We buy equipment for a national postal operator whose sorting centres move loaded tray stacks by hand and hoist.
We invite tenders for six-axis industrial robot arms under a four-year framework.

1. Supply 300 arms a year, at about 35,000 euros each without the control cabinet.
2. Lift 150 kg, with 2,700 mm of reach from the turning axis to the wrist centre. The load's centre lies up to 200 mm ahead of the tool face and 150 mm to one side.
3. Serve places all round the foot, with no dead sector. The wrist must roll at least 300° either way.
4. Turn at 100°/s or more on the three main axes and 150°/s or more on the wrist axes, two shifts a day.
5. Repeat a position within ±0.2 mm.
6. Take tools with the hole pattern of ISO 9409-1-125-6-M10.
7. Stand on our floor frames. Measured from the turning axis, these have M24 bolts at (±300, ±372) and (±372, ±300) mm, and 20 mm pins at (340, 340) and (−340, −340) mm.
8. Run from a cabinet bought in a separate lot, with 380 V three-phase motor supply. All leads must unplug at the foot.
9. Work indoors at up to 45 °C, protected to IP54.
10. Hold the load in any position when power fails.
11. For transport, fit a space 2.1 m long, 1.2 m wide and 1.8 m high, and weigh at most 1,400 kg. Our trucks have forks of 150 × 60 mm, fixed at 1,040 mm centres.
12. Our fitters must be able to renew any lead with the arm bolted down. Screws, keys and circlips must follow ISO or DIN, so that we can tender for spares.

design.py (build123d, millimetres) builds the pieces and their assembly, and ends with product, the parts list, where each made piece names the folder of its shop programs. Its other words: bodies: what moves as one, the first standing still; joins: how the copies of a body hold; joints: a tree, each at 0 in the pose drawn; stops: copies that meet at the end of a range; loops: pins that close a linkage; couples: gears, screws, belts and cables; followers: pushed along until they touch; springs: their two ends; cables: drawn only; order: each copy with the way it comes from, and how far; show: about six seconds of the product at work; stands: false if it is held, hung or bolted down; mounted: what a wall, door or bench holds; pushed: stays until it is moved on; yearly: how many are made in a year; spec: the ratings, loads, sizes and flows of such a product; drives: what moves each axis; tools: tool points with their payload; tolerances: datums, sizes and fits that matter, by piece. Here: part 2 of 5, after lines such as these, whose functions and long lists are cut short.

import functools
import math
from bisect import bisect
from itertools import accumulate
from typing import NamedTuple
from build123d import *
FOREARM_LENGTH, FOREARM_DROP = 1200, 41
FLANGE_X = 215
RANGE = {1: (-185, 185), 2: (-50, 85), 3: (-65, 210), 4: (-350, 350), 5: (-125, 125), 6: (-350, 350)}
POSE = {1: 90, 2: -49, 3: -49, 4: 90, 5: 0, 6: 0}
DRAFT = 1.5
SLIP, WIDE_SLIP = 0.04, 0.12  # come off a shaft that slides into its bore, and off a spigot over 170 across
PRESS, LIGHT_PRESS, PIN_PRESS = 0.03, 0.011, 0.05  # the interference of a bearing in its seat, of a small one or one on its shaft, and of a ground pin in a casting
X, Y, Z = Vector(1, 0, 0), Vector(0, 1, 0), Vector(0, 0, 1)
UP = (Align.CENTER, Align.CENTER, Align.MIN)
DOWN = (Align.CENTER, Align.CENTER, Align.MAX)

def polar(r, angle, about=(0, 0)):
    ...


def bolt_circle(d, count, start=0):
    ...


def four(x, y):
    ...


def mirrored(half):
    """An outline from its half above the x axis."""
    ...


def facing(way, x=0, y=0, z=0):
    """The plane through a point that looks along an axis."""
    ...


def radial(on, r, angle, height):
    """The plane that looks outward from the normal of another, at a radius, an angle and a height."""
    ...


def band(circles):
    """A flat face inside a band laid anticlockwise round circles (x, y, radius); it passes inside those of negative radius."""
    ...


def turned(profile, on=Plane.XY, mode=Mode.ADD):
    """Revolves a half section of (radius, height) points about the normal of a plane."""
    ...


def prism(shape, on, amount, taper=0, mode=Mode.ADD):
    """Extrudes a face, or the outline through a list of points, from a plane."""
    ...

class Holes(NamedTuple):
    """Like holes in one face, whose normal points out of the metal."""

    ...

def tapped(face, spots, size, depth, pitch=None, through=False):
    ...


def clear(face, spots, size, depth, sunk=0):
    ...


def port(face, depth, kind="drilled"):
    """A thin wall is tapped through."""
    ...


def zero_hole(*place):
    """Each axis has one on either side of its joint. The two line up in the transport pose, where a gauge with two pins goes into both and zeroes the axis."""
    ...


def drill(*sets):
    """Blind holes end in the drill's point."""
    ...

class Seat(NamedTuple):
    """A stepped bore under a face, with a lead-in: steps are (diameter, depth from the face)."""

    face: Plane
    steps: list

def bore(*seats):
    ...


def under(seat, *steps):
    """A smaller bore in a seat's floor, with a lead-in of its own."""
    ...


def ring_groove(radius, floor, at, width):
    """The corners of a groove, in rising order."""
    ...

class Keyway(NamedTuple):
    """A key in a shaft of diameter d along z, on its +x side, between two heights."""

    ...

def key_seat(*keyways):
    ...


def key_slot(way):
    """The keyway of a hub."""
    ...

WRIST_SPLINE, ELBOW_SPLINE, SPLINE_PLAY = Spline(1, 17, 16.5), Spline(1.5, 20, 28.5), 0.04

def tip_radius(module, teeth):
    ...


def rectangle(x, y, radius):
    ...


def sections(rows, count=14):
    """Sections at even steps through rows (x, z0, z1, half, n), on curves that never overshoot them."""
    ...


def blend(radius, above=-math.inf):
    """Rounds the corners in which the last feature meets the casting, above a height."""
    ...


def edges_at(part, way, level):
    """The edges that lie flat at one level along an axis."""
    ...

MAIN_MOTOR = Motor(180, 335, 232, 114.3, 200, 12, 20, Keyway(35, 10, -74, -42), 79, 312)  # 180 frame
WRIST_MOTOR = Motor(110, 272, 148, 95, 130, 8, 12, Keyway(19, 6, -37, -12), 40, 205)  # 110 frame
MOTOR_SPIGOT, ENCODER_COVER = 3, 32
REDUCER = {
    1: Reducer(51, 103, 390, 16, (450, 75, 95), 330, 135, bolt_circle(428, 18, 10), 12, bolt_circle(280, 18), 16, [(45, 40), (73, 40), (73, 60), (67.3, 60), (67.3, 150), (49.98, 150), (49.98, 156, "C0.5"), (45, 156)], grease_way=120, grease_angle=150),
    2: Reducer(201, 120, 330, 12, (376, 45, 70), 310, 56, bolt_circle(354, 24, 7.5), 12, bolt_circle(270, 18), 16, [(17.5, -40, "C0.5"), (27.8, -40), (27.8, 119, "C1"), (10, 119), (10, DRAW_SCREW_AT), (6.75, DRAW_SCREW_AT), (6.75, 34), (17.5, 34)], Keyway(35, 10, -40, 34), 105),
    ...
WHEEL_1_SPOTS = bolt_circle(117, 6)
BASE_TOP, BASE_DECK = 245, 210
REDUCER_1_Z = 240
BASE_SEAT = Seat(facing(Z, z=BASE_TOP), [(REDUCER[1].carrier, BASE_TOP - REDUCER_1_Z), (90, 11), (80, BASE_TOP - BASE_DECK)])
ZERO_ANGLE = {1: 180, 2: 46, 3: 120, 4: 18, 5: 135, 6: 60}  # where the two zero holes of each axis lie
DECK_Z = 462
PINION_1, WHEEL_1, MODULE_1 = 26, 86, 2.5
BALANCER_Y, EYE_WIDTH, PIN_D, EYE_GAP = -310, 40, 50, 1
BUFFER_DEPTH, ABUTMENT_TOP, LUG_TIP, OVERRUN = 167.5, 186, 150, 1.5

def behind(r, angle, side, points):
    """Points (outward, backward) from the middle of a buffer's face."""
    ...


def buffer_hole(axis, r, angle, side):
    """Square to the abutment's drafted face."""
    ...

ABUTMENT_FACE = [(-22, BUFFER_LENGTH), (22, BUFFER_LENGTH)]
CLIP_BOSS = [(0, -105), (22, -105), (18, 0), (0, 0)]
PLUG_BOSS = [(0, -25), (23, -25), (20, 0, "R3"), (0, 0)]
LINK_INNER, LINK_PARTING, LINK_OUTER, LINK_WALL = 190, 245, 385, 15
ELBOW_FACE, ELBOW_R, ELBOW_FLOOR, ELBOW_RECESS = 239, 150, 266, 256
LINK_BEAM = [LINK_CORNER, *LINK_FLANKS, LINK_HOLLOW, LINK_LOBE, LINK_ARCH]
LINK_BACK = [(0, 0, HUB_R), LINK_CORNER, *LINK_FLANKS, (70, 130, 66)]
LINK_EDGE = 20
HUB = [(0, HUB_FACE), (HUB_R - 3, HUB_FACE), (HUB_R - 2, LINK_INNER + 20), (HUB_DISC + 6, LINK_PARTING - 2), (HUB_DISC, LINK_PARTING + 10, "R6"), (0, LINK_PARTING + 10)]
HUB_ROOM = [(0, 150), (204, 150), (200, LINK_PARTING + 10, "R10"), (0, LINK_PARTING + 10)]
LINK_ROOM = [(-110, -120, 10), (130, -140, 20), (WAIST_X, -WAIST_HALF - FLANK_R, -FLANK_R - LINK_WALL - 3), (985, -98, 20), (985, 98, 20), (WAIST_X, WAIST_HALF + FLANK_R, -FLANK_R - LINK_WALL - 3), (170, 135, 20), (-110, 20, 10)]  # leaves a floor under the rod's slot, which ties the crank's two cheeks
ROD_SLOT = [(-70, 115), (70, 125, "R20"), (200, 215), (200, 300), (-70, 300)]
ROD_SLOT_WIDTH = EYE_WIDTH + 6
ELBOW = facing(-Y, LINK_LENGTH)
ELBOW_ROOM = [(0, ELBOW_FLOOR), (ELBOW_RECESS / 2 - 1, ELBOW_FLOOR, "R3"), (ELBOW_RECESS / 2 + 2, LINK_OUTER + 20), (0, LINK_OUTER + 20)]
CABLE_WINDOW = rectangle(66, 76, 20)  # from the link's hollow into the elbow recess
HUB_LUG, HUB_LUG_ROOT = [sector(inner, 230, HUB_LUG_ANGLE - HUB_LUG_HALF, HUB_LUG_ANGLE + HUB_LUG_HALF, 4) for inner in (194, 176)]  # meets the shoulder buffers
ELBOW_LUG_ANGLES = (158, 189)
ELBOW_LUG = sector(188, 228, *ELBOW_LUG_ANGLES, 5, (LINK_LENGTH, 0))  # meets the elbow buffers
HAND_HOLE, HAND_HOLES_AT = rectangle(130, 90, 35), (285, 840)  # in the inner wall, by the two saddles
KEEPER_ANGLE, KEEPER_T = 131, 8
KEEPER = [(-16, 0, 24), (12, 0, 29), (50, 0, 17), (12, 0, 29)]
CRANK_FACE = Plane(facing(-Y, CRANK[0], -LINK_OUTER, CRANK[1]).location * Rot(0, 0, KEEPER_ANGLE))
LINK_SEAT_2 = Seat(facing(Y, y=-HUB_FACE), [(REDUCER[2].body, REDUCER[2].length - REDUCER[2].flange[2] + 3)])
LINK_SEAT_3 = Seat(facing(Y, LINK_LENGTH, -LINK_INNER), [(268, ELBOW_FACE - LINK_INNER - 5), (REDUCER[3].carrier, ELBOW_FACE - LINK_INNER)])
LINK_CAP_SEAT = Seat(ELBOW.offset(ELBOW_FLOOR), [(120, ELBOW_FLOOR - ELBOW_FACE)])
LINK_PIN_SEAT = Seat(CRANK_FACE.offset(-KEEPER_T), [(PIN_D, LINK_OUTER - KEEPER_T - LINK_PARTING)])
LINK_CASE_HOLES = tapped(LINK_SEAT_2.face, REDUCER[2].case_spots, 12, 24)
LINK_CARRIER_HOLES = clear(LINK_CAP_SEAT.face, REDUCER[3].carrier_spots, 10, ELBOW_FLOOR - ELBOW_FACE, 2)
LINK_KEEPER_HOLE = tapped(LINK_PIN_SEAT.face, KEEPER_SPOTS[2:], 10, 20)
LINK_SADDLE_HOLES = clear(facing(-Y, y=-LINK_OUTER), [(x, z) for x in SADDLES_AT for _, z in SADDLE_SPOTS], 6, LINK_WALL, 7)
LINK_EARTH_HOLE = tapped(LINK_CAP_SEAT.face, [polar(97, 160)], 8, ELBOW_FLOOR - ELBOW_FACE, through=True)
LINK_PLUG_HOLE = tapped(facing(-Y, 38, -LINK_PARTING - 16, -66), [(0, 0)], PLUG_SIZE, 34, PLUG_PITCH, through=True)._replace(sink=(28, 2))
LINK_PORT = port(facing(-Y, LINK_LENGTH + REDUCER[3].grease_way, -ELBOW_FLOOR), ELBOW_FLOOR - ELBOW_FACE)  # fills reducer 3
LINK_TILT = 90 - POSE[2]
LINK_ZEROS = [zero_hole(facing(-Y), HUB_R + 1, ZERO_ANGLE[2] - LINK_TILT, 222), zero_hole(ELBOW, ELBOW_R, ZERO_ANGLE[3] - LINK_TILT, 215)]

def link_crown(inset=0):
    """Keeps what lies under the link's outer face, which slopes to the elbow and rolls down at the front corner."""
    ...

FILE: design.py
@functools.cache
def link_body():
    with BuildPart() as beam:
        prism(band(LINK_BEAM), Plane.XZ.offset(LINK_PARTING), LINK_OUTER - LINK_PARTING + 5, DRAFT)
        link_crown()
        top = [f for f in faces() if f.normal_at().Y < -0.5]
        fillet([e for f in top for e in f.edges() if sum(e in g.edges() for g in top) == 1], LINK_EDGE)
    with BuildPart() as body:
        prism(band(LINK_BACK), Plane.XZ.offset(LINK_PARTING), LINK_INNER - LINK_PARTING, DRAFT)
        fillet(edges_at(body, Y, -LINK_INNER), 8)
        add(beam.part)
        turned(HUB, facing(-Y))
        turned(PLUG_BOSS, LINK_PLUG_HOLE.face)
        prism(HUB_LUG_ROOT, Plane.XZ.offset(LINK_PARTING), LINK_INNER - LINK_PARTING, DRAFT)
        prism(HUB_LUG, Plane.XZ.offset(LINK_PARTING), LUG_TIP - LINK_PARTING, DRAFT)
        prism(ELBOW_LUG, Plane.XZ.offset(LINK_INNER + 2), LUG_TIP - LINK_INNER - 2, DRAFT)
    return body.part


@functools.cache
def link_room():
    """The hollow from the arch to the elbow recess, which the harness runs through, and the slot for the rod's eye."""
    with BuildPart() as room:
        prism(band(LINK_ROOM), Plane.XZ.offset(LINK_INNER + LINK_WALL), LINK_OUTER - LINK_INNER)
        fillet(edges_at(room, Y, -LINK_INNER - LINK_WALL), 6)
        link_crown(LINK_WALL)
        turned(HUB_ROOM, facing(-Y), Mode.SUBTRACT)
        turned(PLUG_BOSS, LINK_PLUG_HOLE.face, Mode.SUBTRACT)
        prism(ROD_SLOT, Plane.XZ.offset(-BALANCER_Y - ROD_SLOT_WIDTH / 2), ROD_SLOT_WIDTH)
        prism(CABLE_WINDOW, facing(X, 980, -ELBOW_FLOOR - 41), 70)
        turned(ELBOW_ROOM, ELBOW)
        for x in HAND_HOLES_AT:
            prism(HAND_HOLE, facing(-Y, x, 5 - LINK_INNER), LINK_WALL + 10, DRAFT)
    return room.part


def make_link_arm():
    with BuildPart() as link:
        add(link_body())
        add(link_room(), mode=Mode.SUBTRACT)
        prism(band(KEEPER), CRANK_FACE, -KEEPER_T, mode=Mode.SUBTRACT)
        bore(LINK_SEAT_2, LINK_SEAT_3, LINK_CAP_SEAT, LINK_PIN_SEAT)
        drill(LINK_CASE_HOLES, LINK_CARRIER_HOLES, LINK_KEEPER_HOLE, LINK_SADDLE_HOLES, LINK_EARTH_HOLE, LINK_PLUG_HOLE, *LINK_PORT, *LINK_ZEROS)
    return link.part


# ---------------------------------------------------------------- forearm
# Drawn along x on axis 4, with the elbow axis above the origin

FOREARM_REAR, FOREARM_SEAM, FOREARM_FRONT = -184, 761, 757
SHAFT_Z = 84  # the connecting shafts of axes 4 and 5 lie above and below axis 4
FOREARM_WALL, FOREARM_REAR_EDGE = 12, 10
# Rows: x, bottom, top, half width, fullness
FOREARM = [(FOREARM_REAR, -166, 168, 96, 7), (-115, -165, 184, 106, 6), (0, -160, 193, 112, 4.5), (110, -152, 186, 112, 3.8), (270, -136, 153, 110, 3), (400, -125, 129, 110, 2.4), (575, -118, 118, 113, 2), (690, -121, 121, 120, 2), (FOREARM_SEAM, -124, 124, 124, 2)]
FLANK = [(20, -95, 178, 136, 3.2), (150, -92, 140, 131, 3.6), (320, -76, 82, 122, 5), (520, -66, 66, 116, 5), (720, -58, 58, 108, 4)]  # runs out of the elbow bosses
ELBOW_AXIS = facing(-Y, z=FOREARM_DROP)
CASE_3_FACE, MOTOR_3_FACE = ELBOW_FACE - REDUCER[3].flange[2], 138
ELBOW_BOSS = [(0, -MOTOR_3_FACE), (119, -MOTOR_3_FACE), (124, -112, "R10"), (150, -85, "R20"), (160, 0), (156, CASE_3_FACE), (0, CASE_3_FACE)]
ELBOW_BOSS_ROOM = [(0, -112), (80, -112, "R8"), (122, -70, "R20"), (130, 112, "R12"), (0, 112)]
FOREARM_MOUTH, FOREARM_FLANGE, SHAFT_NOTCH = 194, 724, 52
FOREARM_LUGS = [(-160, 219), (219, 206)]  # tapped bosses for extra load
LUG = [(0, -70), (30, -70), (21, -22, "R20"), (20, 0, "R3"), (0, 0)]
SIDE_PAD = [(392, 66, 15), (455, 66, 15)]
SIDE_PAD_FACE = 122
BUFFER_3_R = 207
BUFFERS_3 = [(lug + LINK_TILT + POSE[3] - end + side * OVERRUN, side) for lug, end, side in zip(ELBOW_LUG_ANGLES[::-1], RANGE[3], (1, -1))]
ABUTMENT_3 = behind(BUFFER_3_R, *BUFFERS_3[0], ABUTMENT_FACE) + behind(BUFFER_3_R, *BUFFERS_3[1], ABUTMENT_FACE[::-1])
FOREARM_CASE_SEAT = Seat(ELBOW_AXIS.offset(CASE_3_FACE), [(REDUCER[3].body, 11)])
SHAFT_3_SEAL = (45, 62, 8)  # runs on the input shaft, whose spline so lies in the reducer's grease
FOREARM_SEAL_SEAT = under(FOREARM_CASE_SEAT, (SHAFT_3_SEAL[1], SHAFT_3_SEAL[2] + 0.5), (54, CASE_3_FACE - 123))
FOREARM_MOTOR_3_SEAT = Seat(facing(Y, 0, MOTOR_3_FACE, FOREARM_DROP), [(MAIN_MOTOR.spigot, 4), (80, MOTOR_3_FACE - 112)])
FOREARM_MOTOR_SEATS = [Seat(facing(-X, FOREARM_REAR, 0, z), [(WRIST_MOTOR.spigot, 4), (80, 26)]) for z in (SHAFT_Z, -SHAFT_Z)]
FOREARM_FRONT_SEAT = Seat(facing(X, FOREARM_SEAM), [(232, FOREARM_SEAM - FOREARM_FRONT)])
LONG_SPOTS = bolt_circle(214, 10)
SHORT_SPOTS = [s for s in bolt_circle(214, 10, 18) if abs(s[0]) > 1]
FOREARM_CASE_HOLES = tapped(FOREARM_CASE_SEAT.face, REDUCER[3].case_spots, 12, 26)
FOREARM_MOTOR_3_HOLES = tapped(FOREARM_MOTOR_3_SEAT.face, MAIN_MOTOR.spots, 12, 23)
FOREARM_EARTH_HOLE = tapped(FOREARM_MOTOR_3_SEAT.face, [(103, 0)], 8, 16)
FOREARM_MOTOR_HOLES = [tapped(seat.face, WRIST_MOTOR.spots, 8, seat.steps[-1][1], through=True) for seat in FOREARM_MOTOR_SEATS]
FOREARM_FRONT_HOLES = tapped(facing(X, FOREARM_FRONT), LONG_SPOTS, 8, 23)
# The front flange is cast as a whole ring, so that its riser feeds it all round; the notches for the connecting shafts are milled
FOREARM_NOTCHES = Holes(FOREARM_FRONT_HOLES.face, [(0, SHAFT_Z - 2), (0, 2 - SHAFT_Z)], SHAFT_NOTCH, FOREARM_FRONT - FOREARM_FLANGE + 1)
DOWEL_D, DOWEL_LENGTH, DOWEL_SPOT = 8, 20, polar(107, 18)  # clocks the front section on the forearm
FOREARM_DOWEL_HOLE = Holes(FOREARM_FRONT_HOLES.face, [DOWEL_SPOT], DOWEL_D, DOWEL_LENGTH / 2 + 2, "reamed blind")
FOREARM_BUFFER_HOLES = [buffer_hole(ELBOW_AXIS, BUFFER_3_R, *buffer) for buffer in BUFFERS_3]
FOREARM_PORT = port(radial(ELBOW_AXIS, 157, 260, 131), 30, "blind")  # drains reducer 3
FOREARM_ZERO = zero_hole(ELBOW_AXIS, 157, ZERO_ANGLE[3], 128)
FOREARM_CLIP_HOLE, FAR_CLIP_HOLE = [tapped(facing(way, 333, 112 * way.Y, 112), [(0, 0)], 8, 16) for way in (-Y, Y)]
# On the far side, clips lead the cables of motors 4 and 5 under motor 3; one stands on that motor's face and three on bosses
BRANCH_CLIP_HOLES = [tapped(facing(Y, *place), [(0, 0)], 8, 16) for place in ((185, 136, -10), (0, MOTOR_3_FACE, -63), (-148, 118, 30), (-148, 118, -70))]
BRANCH_BOSS = [(0, -45), (17, -45), (14, 0), (0, 0)]
FOREARM_PAD_HOLES = tapped(facing(-Y, y=-SIDE_PAD_FACE), [c[:2] for c in SIDE_PAD], 8, 14)
FOREARM_LUG_HOLES = [tapped(facing(Z, x, 0, z), [(0, 0)], 12, 20) for x, z in FOREARM_LUGS]
# A hatch on the far side lets a hand to the plugs of motor 6 and to the connecting shafts
HATCH_FACE, HATCH, HATCH_WINDOW, HATCH_SPOTS = facing(Y, 455, 126), rectangle(190, 120, 18), rectangle(150, 80, 14), [*four(82, 48), (0, 50), (0, -50)]
FOREARM_HATCH_HOLES = tapped(HATCH_FACE, HATCH_SPOTS, 6, 12)


@functools.cache
def forearm_body():
    with BuildPart() as body:
        loft(sections(FOREARM))
        loft(sections(FLANK, 8))
        blend(20)
        turned(ELBOW_BOSS, ELBOW_AXIS)
        blend(6)
        prism(ABUTMENT_3, ELBOW_AXIS.offset(ABUTMENT_TOP), -ABUTMENT_TOP, -DRAFT)
        blend(4)
        prism(band(SIDE_PAD), Plane.XZ.offset(SIDE_PAD_FACE - 45), 45, 2 * DRAFT)
        blend(4)
        for holes in (FOREARM_CLIP_HOLE, FAR_CLIP_HOLE):
            turned(CLIP_BOSS, holes.face)
            blend(6)
        for holes in BRANCH_CLIP_HOLES:
            if holes.face.origin.Y != MOTOR_3_FACE:
                turned(BRANCH_BOSS, holes.face)
        prism(HATCH, HATCH_FACE, -50, -2 * DRAFT)
        blend(5)
        for holes in FOREARM_LUG_HOLES:
            turned(LUG, holes.face)
        split(bisect_by=facing(X, FOREARM_REAR))
        fillet(edges_at(body, X, FOREARM_REAR), FOREARM_REAR_EDGE)
    return body.part


@functools.cache
def forearm_room():
    rows = [(x, z0 + FOREARM_WALL, z1 - FOREARM_WALL, half - FOREARM_WALL, n) for x, z0, z1, half, n in FOREARM]
    with BuildPart() as room:
        loft(sections([(FOREARM_REAR + 26, *rows[0][1:]), *rows[1:-1], (FOREARM_FLANGE, *rows[-2][1:])]))
        turned(ELBOW_BOSS_ROOM, ELBOW_AXIS)
        with BuildSketch(facing(X, FOREARM_FLANGE - 10)):
            Circle(FOREARM_MOUTH / 2)
        extrude(amount=90)
        prism(HATCH_WINDOW, HATCH_FACE.offset(10), -60)
    return room.part


def make_forearm():
    with BuildPart() as forearm:
        add(forearm_body())
        add(forearm_room(), mode=Mode.SUBTRACT)
        bore(FOREARM_CASE_SEAT, FOREARM_SEAL_SEAT, FOREARM_MOTOR_3_SEAT, *FOREARM_MOTOR_SEATS, FOREARM_FRONT_SEAT)
        drill(FOREARM_CASE_HOLES, FOREARM_MOTOR_3_HOLES, FOREARM_EARTH_HOLE, *FOREARM_MOTOR_HOLES, FOREARM_FRONT_HOLES, *FOREARM_BUFFER_HOLES, FOREARM_CLIP_HOLE, FOREARM_PAD_HOLES, *FOREARM_LUG_HOLES)
        drill(FOREARM_NOTCHES, FOREARM_HATCH_HOLES, FOREARM_DOWEL_HOLE, FOREARM_ZERO, *FOREARM_PORT, FAR_CLIP_HOLE, *BRANCH_CLIP_HOLES)
    return forearm.part


# The front section carries the wrist's inputs and reducer 4
CARRIER_4_X = 963
FRONT_END, BULKHEAD = CARRIER_4_X - REDUCER[4].flange[2], 788
FRONT = [(0, FOREARM_FRONT), (116 - WIDE_SLIP / 2, FOREARM_FRONT, "C0.5"), (116 - WIDE_SLIP / 2, FOREARM_SEAM + 0.3), (124, FOREARM_SEAM + 0.3), (117, FRONT_END), (0, FRONT_END)]
FRONT_ROOM, PINION_POCKET = 180, 51
BORE_GROOVE, SHAFT_BEARING_AT = (49.5, 3.2, 1.85), 5.05  # DIN 472 47: diameter, start, width
BEARINGS = {"3204": (20, 47, 20.6), "6005": (25, 47, 12), "6002": (15, 32, 9), "6302": (15, 42, 13), "3202": (15, 35, 15.9), "6908": (40, 62, 12), "6910": (50, 72, 12), "BS2-2210": (50, 90, 28)}
FRONT_BEARING_SEATS = [Seat(facing(-X, FOREARM_FRONT, 0, z), [(47, SHAFT_BEARING_AT + BEARINGS[size][2])]) for z, size in ((SHAFT_Z, "3204"), (-SHAFT_Z, "3204"), (0, "6005"))]
# Every shaft leaves the wrist's grease through a lip seal: shaft, outside, width. A tenth of each room stays air, so that warming adds under 0.5 bar
INPUT_SEAL, SHAFT_6_SEAL, SUPPORT_SEAL = (26, 38, 5), (15, 32, 7), (50, 62, 7)
FRONT_SHOULDERS = [under(seat, (d, BULKHEAD - FOREARM_FRONT - seat.steps[0][1])) for seat, d in zip(FRONT_BEARING_SEATS, (INPUT_SEAL[1], INPUT_SEAL[1], 41))]
FRONT_CASE_SEAT = Seat(facing(X, FRONT_END), [(REDUCER[4].body, REDUCER[4].length - REDUCER[4].flange[2] + 2)])
FRONT_LONG_HOLES = clear(FRONT_CASE_SEAT.face, LONG_SPOTS, 8, FRONT_END - FOREARM_FRONT)
FRONT_SHORT_HOLES = tapped(FRONT_CASE_SEAT.face, SHORT_SPOTS, 8, 20)
WRIST_STUD, WRIST_STUD_IN = 200, 21  # the studs that hold the wrist: their length, and how far they go into the forearm
BRACKET_SPOTS = bolt_circle(76, 4, 45)
FRONT_BRACKET_HOLES = tapped(facing(-X, FOREARM_FRONT), BRACKET_SPOTS, 8, 20)
FRONT_DOWEL_HOLE = Holes(FRONT_BRACKET_HOLES.face, [(DOWEL_SPOT[0], -DOWEL_SPOT[1])], DOWEL_D, DOWEL_LENGTH / 2, "reamed blind")
FRONT_PORTS = [port(radial(facing(X), 120.5, angle, 850), 16) for angle in (90, 270)]
FRONT_ZERO = zero_hole(facing(X), 119, ZERO_ANGLE[4], 875)


@functools.cache
def front_room():
    with BuildPart() as room:
        with BuildSketch(facing(X, BULKHEAD)):
            Circle(FRONT_ROOM / 2)
            with Locations((0, SHAFT_Z), (0, -SHAFT_Z)):
                Circle(PINION_POCKET / 2)
        extrude(amount=FRONT_END - BULKHEAD + 40)
    return room.part


def make_front_section():
    groove, start, width = BORE_GROOVE
    with BuildPart() as front:
        turned(FRONT, facing(X))
        add(front_room(), mode=Mode.SUBTRACT)
        bore(FRONT_CASE_SEAT, *FRONT_BEARING_SEATS, *FRONT_SHOULDERS)
        with Locations(*[seat.face.offset(-start) for seat in FRONT_BEARING_SEATS[:2]]):
            Cylinder(groove / 2, width, align=DOWN, mode=Mode.SUBTRACT)
        drill(FRONT_LONG_HOLES, FRONT_SHORT_HOLES, FRONT_BRACKET_HOLES, FRONT_DOWEL_HOLE, FRONT_ZERO, *FRONT_PORTS[0], *FRONT_PORTS[1])
    return front.part


# ---------------------------------------------------------------- wrist
# Drawn about the wrist centre: axis 4 along x, axis 5 along z

CARRIER_4, WRIST_FLANGE_FACE = CARRIER_4_X - FOREARM_LENGTH, -220
WRIST_FLANGE = [(0, CARRIER_4 - 3), (97, CARRIER_4 - 3), (97, WRIST_FLANGE_FACE), (65, WRIST_FLANGE_FACE), (65, WRIST_FLANGE_FACE + 7), (56, -203), (0, -203)]
NECK = [(-215, -63, 63, 60, 2), (-190, -61, 59, 57, 2.2), (-150, -57, 49, 51, 2.5), (-100, -51, 44, 47, 2.5), (-55, -46, 44, 45, 2.5), (-25, -44, 44, 44, 2.5)]
NECK_FIN = mirrored([(-135, 30), (-177, 84, "R12"), (-205, 55)])
HUB_TOP, HUB_BOTTOM, CARRIER_5_Z = 49.5, -59.5, 46.5
WRIST_HUB = [(0, HUB_BOTTOM), (47, HUB_BOTTOM), (47, -45, "R20"), (75, 85), (0, 85)]
HUB_FLANGE = [(0, 20), (55, 20), (71, 21, "R3"), (81, 34, "R4"), (81, HUB_TOP), (0, HUB_TOP)]
NECK_BORE, NECK_PILOT, NECK_PILOT_CORE, NECK_PILOT_FROM, NECK_PILOT_TO = 72, 68, 64, -72, -20  # the pilot holds the nose of the neck sleeve
BEVEL_ROOM = [(0, HUB_BOTTOM - 25), (28, HUB_BOTTOM - 25), (28, -36, "R3"), (40, -28, "R10"), (44, 20), (44, HUB_TOP + 25), (0, HUB_TOP + 25)]
HOUSING_REAR_SEAT = Seat(facing(-X, CARRIER_4 - 3), [(REDUCER[4].carrier, 3), (88, 11), (78, 41)])
HOUSING_PILOT = Holes(HOUSING_REAR_SEAT.face, [(0, 0)], NECK_PILOT, NECK_PILOT_TO - CARRIER_4 + 3)
HOUSING_TOP_SEAT = Seat(facing(Z, z=HUB_TOP), [(REDUCER[5].carrier, HUB_TOP - CARRIER_5_Z)])
HOUSING_BEARING_SEAT = Seat(facing(-Z, z=HUB_BOTTOM), [(BEARINGS["6910"][1] - PRESS, BEARINGS["6910"][2])])
HOUSING_SEAL_SEAT = under(HOUSING_BEARING_SEAT, (SUPPORT_SEAL[1], SUPPORT_SEAL[2] + 0.5))
HOUSING_4_HOLES = clear(facing(X, WRIST_FLANGE_FACE), REDUCER[4].carrier_spots, 10, WRIST_FLANGE_FACE - CARRIER_4)
HOUSING_5_HOLES = clear(facing(-Z, z=20), REDUCER[5].carrier_spots, 8, CARRIER_5_Z - 20, 8)
HOUSING_PORT = port(radial(Plane.XY, 54.6, -75, -15), 19)
HOUSING_ZEROS = [zero_hole(facing(X), WRIST_FLANGE[1][0], ZERO_ANGLE[4], -230), zero_hole(Plane.XY, HUB_FLANGE[-2][0], ZERO_ANGLE[5], 41)]


@functools.cache
def housing_body():
    with BuildPart() as fins:
        prism(NECK_FIN, Plane.XZ, 10, 4 * DRAFT)
        prism(NECK_FIN, Plane.XZ, -10, 4 * DRAFT)
    with BuildPart() as body:
        loft(sections(NECK, 8))
        add(fins.part)
        blend(5)
        turned(WRIST_HUB)
        blend(12)
        with Locations((0, 0, HUB_TOP - 5)):
            Cylinder(HUB_FLANGE[-2][0] - 1, 45, align=UP, mode=Mode.SUBTRACT)
        turned(HUB_FLANGE)
        turned(WRIST_FLANGE, facing(X))
    return body.part


@functools.cache
def housing_room():
    with BuildPart() as room:
        turned(BEVEL_ROOM)
        turned([(0, CARRIER_4 - 30), (NECK_BORE / 2, CARRIER_4 - 30), (NECK_BORE / 2, NECK_PILOT_FROM), (NECK_PILOT_CORE / 2, NECK_PILOT_FROM + 5), (NECK_PILOT_CORE / 2, -15), (0, -15)], facing(X))
    return room.part


def make_wrist_housing():
    with BuildPart() as housing:
        add(housing_body())
        add(housing_room(), mode=Mode.SUBTRACT)
        bore(HOUSING_REAR_SEAT, HOUSING_TOP_SEAT, HOUSING_BEARING_SEAT, HOUSING_SEAL_SEAT)
        drill(HOUSING_PILOT, HOUSING_4_HOLES, HOUSING_5_HOLES, *HOUSING_PORT, *HOUSING_ZEROS)
    return housing.part


# The swing frame is the fork: a drum for reducer 5, a bridge for reducer 6 and a cheek for the spur gears of axis 6, which share the grease of both mitre rooms
WRIST_DRUM_R, WRIST_DRUM_FROM, WRIST_DRUM_TO = 104, 52.5, CARRIER_5_Z + REDUCER[5].flange[1]
CARRIER_6_X = FLANGE_X - 16
SWING_FACE, BRIDGE_R, SECOND_SHAFT = CARRIER_6_X - REDUCER[6].flange[2], 92, 104.5
BRIDGE_PLAN = mirrored([(SWING_FACE, 94), (133, 94, "R20"), (52, 0, "R12")])
BRIDGE_SIDE = [(52, -70), (170, -70), (170, 100), (60, 100), (60, WRIST_DRUM_FROM + 1), (88, WRIST_DRUM_FROM + 1), (88, 22, "R20")]
CHEEK_TOP, CHEEK_FLOOR, CHEEK_RIM = -63, -81, -112
CHEEK = [(0, 0, 80), (104, -13, 50), (104, 13, 50)]
CHEEK_ROOM = [(0, 0, 58), (SECOND_SHAFT, 0, 42)]
CHEEK_NOSE = [(0, 70), (22, 70), (7, 93, "R6"), (0, 93)]
COVER_SPOTS = [(x, side * y) for x, y in ((-62, 35), (-40, 59), (22, 68), (38, 65), (84, 57), (100, 54), (134, 41)) for side in (1, -1)]
DRIVER_SPOTS, DRIVER_D = [(0, 70), (0, -70)], 9  # a straight key reaches each screw of carrier 5 through these, as the frame is turned
BRIDGE_ROOM = [(0, 98), (24, 98, "R8"), (58, 139, "R8"), (60, SWING_FACE + 25), (0, SWING_FACE + 25)]
CARTRIDGE_SPOTS = bolt_circle(68, 4, 45)
SWING_SEAT_5 = Seat(facing(Z, z=WRIST_DRUM_TO), [(REDUCER[5].body, WRIST_DRUM_TO - WRIST_DRUM_FROM + 9)])
SWING_SEAT_6 = Seat(facing(X, SWING_FACE), [(REDUCER[6].body, 15)])
SWING_CARTRIDGE_SEATS = [Seat(facing(-Z, x, 0, CHEEK_FLOOR), [(50, depth)]) for x, depth in ((0, CHEEK_TOP - CHEEK_FLOOR), (SECOND_SHAFT, -10 - CHEEK_FLOOR))]
SWING_5_HOLES = tapped(SWING_SEAT_5.face, REDUCER[5].case_spots, 8, 20)
SWING_6_HOLES = tapped(SWING_SEAT_6.face, REDUCER[6].case_spots, 8, 16)
SWING_CARTRIDGE_HOLES = [tapped(seat.face, CARTRIDGE_SPOTS, 6, 10) for seat in SWING_CARTRIDGE_SEATS]
CHEEK_MODULE, CHEEK_WHEEL, CHEEK_IDLER = 2, 26, 27
CHEEK_CENTRES = CHEEK_MODULE * (CHEEK_WHEEL + CHEEK_IDLER) / 2
IDLER_ANGLE = math.degrees(math.acos(SECOND_SHAFT / 2 / CHEEK_CENTRES))
IDLER_SPOT = Pos(polar(CHEEK_CENTRES, IDLER_ANGLE))
SWING_IDLER_SEAT = Seat(Plane(SWING_CARTRIDGE_SEATS[0].face.location * IDLER_SPOT), [(BEARINGS["3202"][0], 13)])
SWING_COVER_HOLES = tapped(facing(-Z, z=CHEEK_RIM), COVER_SPOTS, 6, 14)
SWING_DRIVER_HOLES = Holes(SWING_COVER_HOLES.face, DRIVER_SPOTS, DRIVER_D, CHEEK_TOP - CHEEK_RIM)
SWING_PORTS = [port(radial(facing(X), BRIDGE_R + 0.5, angle, x), depth) for angle, x, depth in ((90, 128, 50), (0, 137, 42))]
SWING_ZEROS = [zero_hole(Plane.XY, WRIST_DRUM_R, ZERO_ANGLE[5], 70), zero_hole(facing(X), BRIDGE_R + 0.5, ZERO_ANGLE[6], 147)]


@functools.cache
def swing_body():
    with BuildPart() as bridge:
        prism(BRIDGE_SIDE, Plane.XZ, 100, DRAFT)
        prism(BRIDGE_SIDE, Plane.XZ, -100, DRAFT)
        prism(BRIDGE_PLAN, Plane.XY.offset(-100), 200, mode=Mode.INTERSECT)
        turned([(0, 0), (BRIDGE_R + 2, 0), (BRIDGE_R, SWING_FACE), (0, SWING_FACE)], facing(X), Mode.INTERSECT)
    with BuildPart() as body:
        prism(band(CHEEK), Plane.XY.offset(CHEEK_RIM), CHEEK_TOP - CHEEK_RIM)
        fillet(edges_at(body, Z, CHEEK_TOP), 7)
        turned(CHEEK_NOSE, facing(-X, z=-88))
        blend(3)
        add(bridge.part)
        turned([(0, WRIST_DRUM_FROM), (WRIST_DRUM_R, WRIST_DRUM_FROM, "R5"), (WRIST_DRUM_R, WRIST_DRUM_TO), (0, WRIST_DRUM_TO)])
        blend(8)
    return body.part


@functools.cache
def swing_rooms():
    with BuildPart() as cheek:
        prism(band(CHEEK_ROOM), Plane.XY.offset(CHEEK_FLOOR), CHEEK_RIM - CHEEK_FLOOR - 25)
    with BuildPart() as bridge:
        turned(BRIDGE_ROOM, facing(X))
    return cheek.part, bridge.part


def make_swing_frame():
    with BuildPart() as frame:
        add(swing_body())
        add(swing_rooms(), mode=Mode.SUBTRACT)
        bore(SWING_SEAT_5, SWING_SEAT_6, *SWING_CARTRIDGE_SEATS, SWING_IDLER_SEAT)
        drill(SWING_5_HOLES, SWING_6_HOLES, *SWING_CARTRIDGE_HOLES, SWING_COVER_HOLES, SWING_DRIVER_HOLES, *SWING_PORTS[0], *SWING_PORTS[1], *SWING_ZEROS)
    return frame.part


# ---------------------------------------------------------------- gears, shafts and couplings

# The spur teeth are hobbed and case-hardened but not ground; their backlash leaves room for the quench's run-out and the seats' positions
PRESSURE_ANGLE, BACKLASH, MITRE_BACKLASH = 20, 0.22, 0.12


def half_tooth(module, teeth, radius, backlash):
    """Half the angle that an involute tooth spans at a radius, in degrees."""
    pitch, pressure = module * teeth / 2, math.radians(PRESSURE_ANGLE)
    angle = math.acos(min(1, pitch * math.cos(pressure) / radius))
    return math.degrees((math.pi * module - backlash) / (4 * pitch) + math.tan(pressure) - pressure - math.tan(angle) + angle)


def tooth_gap(module, teeth, backlash):
    """The gap between two teeth, about the +x axis of their wheel."""
    pitch = module * teeth / 2
    root, tip = pitch - 1.25 * module, pitch + 1.1 * module
    foot = max(root + 0.38 * module, pitch * math.cos(math.radians(PRESSURE_ANGLE)))
    flank = [polar(r, 180 / teeth - half_tooth(module, teeth, r, backlash)) for r in (foot, (foot + tip) / 2, tip)]
    floor = polar(root, 0.55 * (180 / teeth - half_tooth(module, teeth, foot, backlash)))
    edges = [Edge.make_line(floor, (floor[0], -floor[1])), Edge.make_line((tip + module, flank[2][1]), (tip + module, -flank[2][1]))]
    for side in (1, -1):
        points = [(x, side * y) for x, y in (floor, *flank)]
        arc = Edge.make_three_point_arc(*points[1:])
        edges += [arc, Edge.make_tangent_arc(points[1], -(arc % 0), points[0]), Edge.make_line(points[3], (tip + module, points[3][1]))]
    return Face(Wire(edges))


def spur_teeth(module, teeth, start, end, backlash=BACKLASH):
    """Cuts the teeth, with one of them on +x."""
    gaps = [Pos(0, 0, start) * Rot(0, 0, (k + 0.5) * 360 / teeth) * tooth_gap(module, teeth, backlash) for k in range(teeth)]
    extrude(gaps, end - start, dir=Z, mode=Mode.SUBTRACT)


def meshing(turn, teeth, toward, mate):
    """The turn at which a gear of mate teeth meshes with one that stands at a turn; toward is the way from that one to it."""
    return (toward + 180 - (180 - (toward - turn) * teeth) / mate) % (360 / mate)


def spline_section(spline):
    """The corners of its broach."""
    module, teeth, bore = spline
    flank = [(r, half_tooth(module, teeth, r, -SPLINE_PLAY)) for r in (bore / 2 - 0.2, *(module * (teeth / 2 + rise) for rise in (0, 0.55, 1.15)))]
    return [polar(r, 360 * k / teeth + side * half) for k in range(teeth) for side in (-1, 1) for r, half in flank[::-side]]


WHEEL_1_Z, WHEEL_1_WIDTH = REDUCER_1_Z + 150, 28
WHEEL_1_BLANK = [(50, 0, "C0.5"), (tip_radius(MODULE_1, WHEEL_1), 0, "C1"), (tip_radius(MODULE_1, WHEEL_1), WHEEL_1_WIDTH, "C1"), (50, WHEEL_1_WIDTH, "C0.5")]
WHEEL_1_HOLES = clear(facing(Z, z=WHEEL_1_WIDTH), WHEEL_1_SPOTS, 8, WHEEL_1_WIDTH)


def make_axis_1_wheel():
    with BuildPart() as wheel:
        turned(WHEEL_1_BLANK)
        spur_teeth(MODULE_1, WHEEL_1, 0, WHEEL_1_WIDTH)
        drill(WHEEL_1_HOLES)
    return wheel.part


PINION_1_PROUD = 1  # past the shaft's end, so that the washer clamps the hub
PINION_1_KEY, PINION_1_WIDTH = Keyway(35, 10, 0, MAIN_MOTOR.shaft - MOTOR_SPIGOT + PINION_1_PROUD), 40
PINION_1_NOSE = (20, PINION_1_KEY.end - 2.5)  # bears on the shaft's shoulder, clear of the motor's case
PINION_1_BLANK = [(17.5, 0, "C0.5"), (tip_radius(MODULE_1, PINION_1), 0, "C1"), (tip_radius(MODULE_1, PINION_1), PINION_1_WIDTH, "C1"), (26, PINION_1_WIDTH, "R2"), (26, PINION_1_NOSE[1], "C1"), PINION_1_NOSE, (PINION_1_NOSE[0], PINION_1_KEY.end), (17.5, PINION_1_KEY.end, "C0.5")]


def make_axis_1_pinion():
    with BuildPart() as pinion:
        turned(PINION_1_BLANK)
        spur_teeth(MODULE_1, PINION_1, 0, PINION_1_WIDTH)
        key_slot(PINION_1_KEY)
    return pinion.part


GUIDE_FROM, GUIDE_TO = BASE_DECK + 2, DECK_Z + 6
GUIDE_COLLAR, GUIDE_SEAL = BASE_TOP - BASE_SEAT.steps[1][1], REDUCER_1_Z - 2.4  # the carrier squeezes an O-ring onto the collar, which keeps the grease in and the tube still
GUIDE_TUBE = [(34, GUIDE_FROM, "C1.5"), (39.98, GUIDE_FROM, "C1"), (39.98, GUIDE_COLLAR), (44.5, GUIDE_COLLAR), (44.5, GUIDE_SEAL), (40, GUIDE_SEAL), (40, GUIDE_TO, "C1.5"), (34, GUIDE_TO, "C1.5")]


def make_cable_guide_tube():
    with BuildPart() as tube:
        turned(GUIDE_TUBE)
    return tube.part


# The input shaft of axis 3 is a quill: keyed and screwed onto its motor, it slides onto the reducer's spline, and its neck takes up the offset of the two seats.
# 0.2 of offset bends it to 45 MPa, and 84 N m twist it to 73 MPa. The neck passes the connecting shaft of axis 4 at 18 mm, and the spline's sleeve is drawn out past it
SHAFT_3_FROM, SHAFT_3_LENGTH, SHAFT_3_R, SHAFT_3_SPLINE = -133, 233, 26, 40
SHAFT_3_LAND, SHAFT_3_NECK = SHAFT_3_SEAL[0] / 2, (9, 66, 158)  # the neck by radius, start and end
SHAFT_3_KEY = Keyway(35, 10, SHAFT_3_LENGTH - 48, SHAFT_3_LENGTH)
SHAFT_3_RELIEFS = [(ELBOW_SPLINE.bore / 2, 17.5, SHAFT_3_SPLINE, 6), (SHAFT_3_KEY.d / 2, 22, SHAFT_3_KEY.start - 6, 6)]  # the spline and the keyway run out into them
SHAFT_3_FLOORS = SHAFT_3_SPLINE + SHAFT_3_RELIEFS[0][3], SHAFT_3_RELIEFS[1][2]
SHAFT_3_WAIST = [(SHAFT_3_LAND, SHAFT_3_NECK[1] - SHAFT_3_LAND + SHAFT_3_NECK[0]), (*SHAFT_3_NECK[:2], "R10"), (*SHAFT_3_NECK[::2], "R10"), (SHAFT_3_R, SHAFT_3_NECK[2] + SHAFT_3_R - SHAFT_3_NECK[0])]
SHAFT_3 = [(ELBOW_SPLINE.bore / 2, 0, "C1"), (SHAFT_3_LAND - 1, 0), (SHAFT_3_LAND, 3), *SHAFT_3_WAIST, (SHAFT_3_R, SHAFT_3_LENGTH, "C1"), (SHAFT_3_KEY.d / 2, SHAFT_3_LENGTH, "C0.5"),
           *ring_groove(*SHAFT_3_RELIEFS[1])[:0:-1], (0, SHAFT_3_FLOORS[1]), (0, SHAFT_3_FLOORS[0]), *ring_groove(*SHAFT_3_RELIEFS[0])[2::-1]]
SHAFT_3_SCREW = tapped(facing(-X, -SHAFT_3_R, 0, SHAFT_3_LENGTH - 20), [(0, 0)], 6, 11, through=True)


def make_axis_3_input_shaft():
    with BuildPart() as shaft:
        turned(SHAFT_3)
        key_slot(SHAFT_3_KEY)
        prism(spline_section(ELBOW_SPLINE), Plane.XY, SHAFT_3_SPLINE, mode=Mode.SUBTRACT)
        drill(SHAFT_3_SCREW)
    return shaft.part


# The connecting shafts are tubes, straightened and ground to run true within 0.2. They are keyed and screwed onto their motors.
# At the other end a hardened bush, broached right through, is pressed in: its fit holds 50 N m, three times the motor's peak, and its countersink finds the pointed spline of the wrist's input shaft
STUB_FROM, SPLINE_FROM, SPLINE_TO, STUB_NECK = 700, 710, 740, (7, 14)  # the neck, by radius and length, lets the hob run out and the shafts lie a little askew
CONNECTING_FROM, CONNECTING_TUBE, CONNECTING_D, CONNECTING_BORE, CONNECTING_SEAT = FOREARM_REAR + 6, 32, 31.7, 16, 19
BUSH_D, BUSH_PRESS, BUSH_SPIGOT, BUSH_COLLAR = 25, 0.04, 20, 4
BUSH_R, BUSH_AT = (BUSH_D + BUSH_PRESS) / 2, SPLINE_TO - BUSH_COLLAR

SPLINE_BUSH = [(WRIST_SPLINE.bore / 2, -BUSH_SPIGOT), (BUSH_R, -BUSH_SPIGOT, "C0.8"), (BUSH_R, 0), (15.5, 0), (15.5, BUSH_COLLAR, "C0.5"), (WRIST_SPLINE.bore / 2, BUSH_COLLAR, "C3.5")]
CONNECTING_LENGTH = BUSH_AT - CONNECTING_FROM
CONNECTING_KEY = Keyway(CONNECTING_SEAT, 6, 0, 36)
CONNECTING_ENDS = [Holes(facing(-Z), [(0, 0)], CONNECTING_SEAT, 45, "reamed blind", cone=20), Holes(facing(Z, z=CONNECTING_LENGTH), [(0, 0)], BUSH_D, 30, "reamed blind", cone=26)]
CONNECTING_RELIEF = Holes(facing(X, CONNECTING_TUBE / 2, 0, CONNECTING_KEY.end + 2), [(0, 0)], 10, CONNECTING_TUBE)  # the keyway runs out into it; it goes through both walls for balance
CONNECTING_SCREW = tapped(facing(-X, -CONNECTING_TUBE / 2, 0, 18), [(0, 0)], 5, 9, through=True)


@functools.cache
def make_connecting_shaft():
    with BuildPart() as shaft:
        with BuildSketch():
            Circle(CONNECTING_D / 2)
            Circle(CONNECTING_BORE / 2, mode=Mode.SUBTRACT)
        extrude(amount=CONNECTING_LENGTH)
        drill(*CONNECTING_ENDS, CONNECTING_SCREW)
        drill(CONNECTING_RELIEF)
        key_slot(CONNECTING_KEY)
    return shaft.part


@functools.cache
def make_spline_bush():
    with BuildPart() as bush:
        turned(SPLINE_BUSH)
        prism(spline_section(WRIST_SPLINE), Plane.XY.offset(-BUSH_SPIGOT), BUSH_SPIGOT + BUSH_COLLAR, mode=Mode.SUBTRACT)
    return bush.part


# Axes 4 and 5 have like spur pairs, one behind the other in the front section's grease
WRIST_PINION, WRIST_WHEEL, WRIST_MODULE = 21, 63, 2
WHEEL_SPAN = {4: (816, 836), 5: (792, 808)}
PINION_SPAN = {n: (start - 1, end + 1) for n, (start, end) in WHEEL_SPAN.items()}
PINION_R, WHEEL_R = tip_radius(WRIST_MODULE, WRIST_PINION), tip_radius(WRIST_MODULE, WRIST_WHEEL)
SEAT_FROM = FOREARM_FRONT + SHAFT_BEARING_AT
SEAT_TO = SEAT_FROM + BEARINGS["3204"][2]
SEAT_R, LAND_R, NECK_END = (BEARINGS["3204"][0] + LIGHT_PRESS) / 2, INPUT_SEAL[0] / 2, SPLINE_TO + STUB_NECK[1]
INPUT_SHAFT = [(0, STUB_FROM), (3, STUB_FROM), (STUB_NECK[0], SPLINE_FROM), (WRIST_SPLINE.tip, SPLINE_FROM + 3), (WRIST_SPLINE.tip, SPLINE_TO), (STUB_NECK[0], SPLINE_TO), (STUB_NECK[0], NECK_END), (9.5, NECK_END),
               (9.5, NECK_END + 1), (SEAT_R, NECK_END + 2), (SEAT_R, SEAT_FROM - 1.3), (9.5, SEAT_FROM - 1.3), (9.5, SEAT_FROM), (SEAT_R, SEAT_FROM), (SEAT_R, SEAT_TO), (LAND_R, SEAT_TO, "C0.8")]
PINION_BLANK = {n: [*INPUT_SHAFT, (LAND_R, start, "R1"), (PINION_R, start, "C0.5"), (PINION_R, end, "C0.5"), (0, end)] for n, (start, end) in PINION_SPAN.items()}
WHEEL_4_KEY = Keyway(45, 6, 0, WHEEL_SPAN[4][1] - WHEEL_SPAN[4][0])
WHEEL_4_BLANK = [(22.5, 0, "C0.5"), (WHEEL_R, 0, "C0.5"), (WHEEL_R, WHEEL_4_KEY.end, "C0.5"), (22.5, WHEEL_4_KEY.end, "C0.5")]
WHEEL_5_KEY, WHEEL_5_HUB = Keyway(25, 5, SEAT_FROM + BEARINGS["6005"][2], WHEEL_SPAN[5][1]), 18.5  # its hub lies against the tube's bearing
WHEEL_5_BLANK = [(12.5, WHEEL_5_KEY.start, "C0.5"), (WHEEL_5_HUB, WHEEL_5_KEY.start, "C2"), (WHEEL_5_HUB, WHEEL_SPAN[5][0], "R1"), (WHEEL_R, WHEEL_SPAN[5][0], "C0.5"), (WHEEL_R, WHEEL_5_KEY.end, "C0.5"), (12.5, WHEEL_5_KEY.end, "C0.5")]


def pinion_shaft(n):
    with BuildPart() as shaft:
        turned(PINION_BLANK[n])
        spur_teeth(WRIST_MODULE, WRIST_PINION, *PINION_SPAN[n])
        spur_teeth(*WRIST_SPLINE[:2], SPLINE_FROM, SPLINE_TO, SPLINE_PLAY)
    return shaft.part


def make_axis_4_wheel():
    with BuildPart() as wheel:
        turned(WHEEL_4_BLANK)
        spur_teeth(WRIST_MODULE, WRIST_WHEEL, 0, WHEEL_4_KEY.end)
        key_slot(WHEEL_4_KEY)
    return wheel.part


def make_axis_5_wheel():
    with BuildPart() as wheel:
        turned(WHEEL_5_BLANK)
        spur_teeth(WRIST_MODULE, WRIST_WHEEL, *WHEEL_SPAN[5])
        key_slot(WHEEL_5_KEY)
    return wheel.part


# The tube of axis 5 and the shaft of axis 6 run one inside the other to the wrist centre; both are drawn back from it
BEVEL_MODULE, BIG_BEVEL, SMALL_BEVEL = 2, 32, 20
MESH_SHIM = 0.5  # behind each mitre gear; it is picked from 0.1 to 1 to give the gear its mounting distance
BIG_BEVEL_BACK, BIG_BEVEL_END, SMALL_BEVEL_END = 42, 66, 34
SMALL_BEVEL_STOP = SMALL_BEVEL_END + MESH_SHIM
BIG_BEVEL_SEAT = SMALL_BEVEL_STOP + BEARINGS["6002"][2]
TUBE_5_D, TUBE_5_BORE, TUBE_5_FROM, TUBE_5_TO = 25, 17, BIG_BEVEL_SEAT + 0.5, FOREARM_LENGTH - SEAT_FROM + 2
TUBE_5_KEYS = [Keyway(25, 5, start, start + 18) for start in (46, FOREARM_LENGTH - WHEEL_5_KEY.end + 4)]
SHAFT_6_D, SHAFT_6_FROM, SHAFT_6_TO, SHAFT_6_CHAMFER = 15, 16, FOREARM_LENGTH - 713, 0.5  # the chamfer leads its seal on
SMALL_BEVEL_KEY = Keyway(15, 5, 17, 33)


def make_axis_5_tube():
    with BuildPart() as tube:
        with BuildSketch(Plane.XY.offset(TUBE_5_FROM)):
            Circle((TUBE_5_D - SLIP) / 2)
            Circle(TUBE_5_BORE / 2, mode=Mode.SUBTRACT)
        extrude(amount=TUBE_5_TO - TUBE_5_FROM)
        key_seat(*TUBE_5_KEYS)
    return tube.part


def make_axis_6_shaft():
    with BuildPart() as shaft:
        with BuildSketch(Plane.XY.offset(SHAFT_6_FROM)):
            Circle((SHAFT_6_D - SLIP) / 2)
        extrude(amount=SHAFT_6_TO - SHAFT_6_FROM)
        chamfer(edges_at(shaft, Z, SHAFT_6_TO), SHAFT_6_CHAMFER)
        key_seat(SMALL_BEVEL_KEY)
    return shaft.part


def mitre_gear(teeth, face, hub, key):
    """A bought mitre gear, its apex at the origin and a tooth on +x. hub: its half section behind the teeth."""
    pitch, lean = BEVEL_MODULE * teeth / 2, math.sqrt(0.5)
    toe = 1 - face * lean / pitch
    root, tip, back = [(pitch + h * BEVEL_MODULE * lean, pitch - h * BEVEL_MODULE * lean) for h in (-1.25, 1, -2.2)]
    heel = Plane((0, 0, 2 * pitch), x_dir=(1, 0, -1), z_dir=(1, 0, 1)).location * tooth_gap(BEVEL_MODULE, teeth / lean, MITRE_BACKLASH)
    with BuildPart() as gap:
        loft([scale(heel, size, about=(0, 0, 0), mode=Mode.PRIVATE) for size in (toe - 0.1, 1.05)], ruled=True)
    with BuildPart() as gear:
        turned([(hub[-1][0], root[1] * toe + 0.5), (root[0] * toe - 0.5, root[1] * toe + 0.5), (tip[0] * toe, tip[1] * toe), tip, back, (hub[0][0], back[1]), *hub])
        with PolarLocations(0, teeth, 180 / teeth):
            add(gap.part, mode=Mode.SUBTRACT)
        key_slot(key)
    return gear.part


@functools.cache
def make_big_mitre_gear():
    seat = (BEARINGS["6908"][0] + LIGHT_PRESS) / 2
    hub = [(23, BIG_BEVEL_BACK), (seat, BIG_BEVEL_BACK), (seat, BIG_BEVEL_END, "C0.5"), (12.5, BIG_BEVEL_END, "C0.5"), (12.5, BIG_BEVEL_SEAT), (16 - LIGHT_PRESS / 2, BIG_BEVEL_SEAT)]
    return mitre_gear(BIG_BEVEL, 11, hub, Keyway(25, 5, BIG_BEVEL_SEAT, BIG_BEVEL_END))


@functools.cache
def make_small_mitre_gear():
    hub = [(13, SMALL_BEVEL_END - 1), (10, SMALL_BEVEL_END - 1), (10, SMALL_BEVEL_END), (7.5, SMALL_BEVEL_END)]
    return mitre_gear(SMALL_BEVEL, 8, hub, Keyway(15, 5, 10, SMALL_BEVEL_END))


# The neck sleeve holds the bearing of the big mitre pinion. It is pressed into the housing up to its collar, and its nose runs into the pilot
SLEEVE_COLLAR = -CARRIER_4 + 3 - HOUSING_REAR_SEAT.steps[1][1]
SLEEVE_PRESS = 0.07  # the fit alone bears the pinion's thrust
SLEEVE_END, SLEEVE_GRIPS, SLEEVE_NOSE = SLEEVE_COLLAR + 7, (HOUSING_REAR_SEAT.steps[2][0] + SLEEVE_PRESS) / 2, (NECK_PILOT - SLIP / 2) / 2
NECK_SEAT, NECK_SHOULDER = (BEARINGS["6908"][1] - PRESS) / 2, BIG_BEVEL_BACK + BEARINGS["6908"][2] + MESH_SHIM
NECK_SLEEVE = [(NECK_SEAT, BIG_BEVEL_BACK, "C0.5"), (SLEEVE_NOSE, BIG_BEVEL_BACK, "C1"), (SLEEVE_NOSE, SLEEVE_COLLAR - 28), (SLEEVE_GRIPS, SLEEVE_COLLAR - 23), (SLEEVE_GRIPS, SLEEVE_COLLAR), (43.5, SLEEVE_COLLAR), (43.5, SLEEVE_END, "C0.5"),
               (28, SLEEVE_END), (28, NECK_SHOULDER), (NECK_SEAT, NECK_SHOULDER)]


def make_neck_sleeve():
    with BuildPart() as sleeve:
        turned(NECK_SLEEVE)
    return sleeve.part


# Two like cartridges carry the upright shafts of axis 6; the one on axis 5 is also the swing frame's second journal. An O-ring seals each in the cheek.
# At the rated torque no bearing of theirs carries more than 900 N, which it bears for 25,000 h at 15 rpm of the flange
CARTRIDGE_FROM, CARTRIDGE_FLANGE, CARTRIDGE_TO = 37, -CHEEK_FLOOR, 86
SPACER_FROM, SPACER_TO, END_PLAY = CARTRIDGE_FROM + BEARINGS["6302"][2], CARTRIDGE_TO - BEARINGS["6302"][2], 0.1
CARTRIDGE_R, CARTRIDGE_SEAT, CARTRIDGE_SHOULDER = 25 - SLIP / 4, BEARINGS["6302"][1] / 2, 18.5
CARTRIDGE_GROOVE = (CARTRIDGE_R, 23.4, 66, 2.7)
CARTRIDGE = [(CARTRIDGE_SEAT, CARTRIDGE_FROM, "C0.5"), (CARTRIDGE_R, CARTRIDGE_FROM, "C1"), *ring_groove(*CARTRIDGE_GROOVE), (CARTRIDGE_R, CARTRIDGE_FLANGE), (40, CARTRIDGE_FLANGE), (40, CARTRIDGE_TO, "C0.5"), (CARTRIDGE_SEAT, CARTRIDGE_TO, "C0.5"),
             (CARTRIDGE_SEAT, SPACER_TO - END_PLAY), (CARTRIDGE_SHOULDER, SPACER_TO - END_PLAY), (CARTRIDGE_SHOULDER, SPACER_FROM), (CARTRIDGE_SEAT, SPACER_FROM)]
BEARING_SPACER = [(7.6, SPACER_FROM), (10, SPACER_FROM), (10, SPACER_TO), (7.6, SPACER_TO)]  # takes the wheel screw's force from one inner ring to the other
CARTRIDGE_HOLES = clear(facing(Z, z=CARTRIDGE_TO), CARTRIDGE_SPOTS, 6, CARTRIDGE_TO - CARTRIDGE_FLANGE)
CHEEK_SHAFT_END, CHEEK_SEAT_R = 107, (BEARINGS["6302"][0] + LIGHT_PRESS) / 2
CHEEK_SHAFT = [(0, SHAFT_6_FROM), (7.5 - SLIP / 2, SHAFT_6_FROM, "C0.5"), (7.5 - SLIP / 2, SMALL_BEVEL_STOP), (10, SMALL_BEVEL_STOP), (10, CARTRIDGE_FROM),
               (CHEEK_SEAT_R, CARTRIDGE_FROM), (CHEEK_SEAT_R, CARTRIDGE_TO - 1), (7.5 - SLIP / 2, CARTRIDGE_TO), (7.5 - SLIP / 2, CHEEK_SHAFT_END, "C0.5"), (0, CHEEK_SHAFT_END)]
CHEEK_WHEEL_KEY = Keyway(15, 5, 88, 104)
CHEEK_SHAFT_HOLE = tapped(facing(Z, z=CHEEK_SHAFT_END), [(0, 0)], 6, 14)


@functools.cache
def make_bearing_cartridge():
    with BuildPart() as cartridge:
        turned(CARTRIDGE)
        drill(CARTRIDGE_HOLES)
    return cartridge.part


@functools.cache
def make_bearing_spacer():
    with BuildPart() as spacer:
        turned(BEARING_SPACER)
    return spacer.part


@functools.cache
def make_cheek_shaft():
    with BuildPart() as shaft:
        turned(CHEEK_SHAFT)
        key_seat(SMALL_BEVEL_KEY, CHEEK_WHEEL_KEY)
        drill(CHEEK_SHAFT_HOLE)
    return shaft.part


# Two like wheels and an idler take axis 6 along the cheek. The peak torque, 15 N m here, bends their teeth to 80 MPa
CHEEK_TEETH = (93, CHEEK_SHAFT_END + 1)
CHEEK_WHEEL_R, IDLER_R = tip_radius(CHEEK_MODULE, CHEEK_WHEEL), tip_radius(CHEEK_MODULE, CHEEK_IDLER)
CHEEK_HUB_KEY = CHEEK_WHEEL_KEY._replace(start=CARTRIDGE_TO, end=CHEEK_TEETH[1])
CHEEK_WHEEL_BLANK = [(7.5, CARTRIDGE_TO, "C0.5"), (12.5, CARTRIDGE_TO, "C0.5"), (12.5, CHEEK_TEETH[0], "R1"), *[(CHEEK_WHEEL_R, z, "C0.5") for z in CHEEK_TEETH], (7.5, CHEEK_TEETH[1], "C0.5")]
IDLER_FROM, IDLER_BEARING_AT, IDLER_SEAT_R = 90, CHEEK_TEETH[1] - BEARINGS["3202"][2], (BEARINGS["3202"][1] - LIGHT_PRESS) / 2
IDLER_BLANK = [(15, IDLER_FROM), (21, IDLER_FROM, "C0.5"), (21, CHEEK_TEETH[0], "R1"), *[(IDLER_R, z, "C0.5") for z in CHEEK_TEETH], (IDLER_SEAT_R, CHEEK_TEETH[1], "C0.5"), (IDLER_SEAT_R, IDLER_BEARING_AT), (15, IDLER_BEARING_AT)]
IDLER_PIN_FROM, IDLER_PIN_TO = CARTRIDGE_FLANGE - SWING_IDLER_SEAT.steps[0][1] + 1, CHEEK_TEETH[1] - 0.5
IDLER_PIN_GRIPS, IDLER_PIN_SLIDES = (BEARINGS["3202"][0] + PRESS) / 2, (BEARINGS["3202"][0] - LIGHT_PRESS) / 2
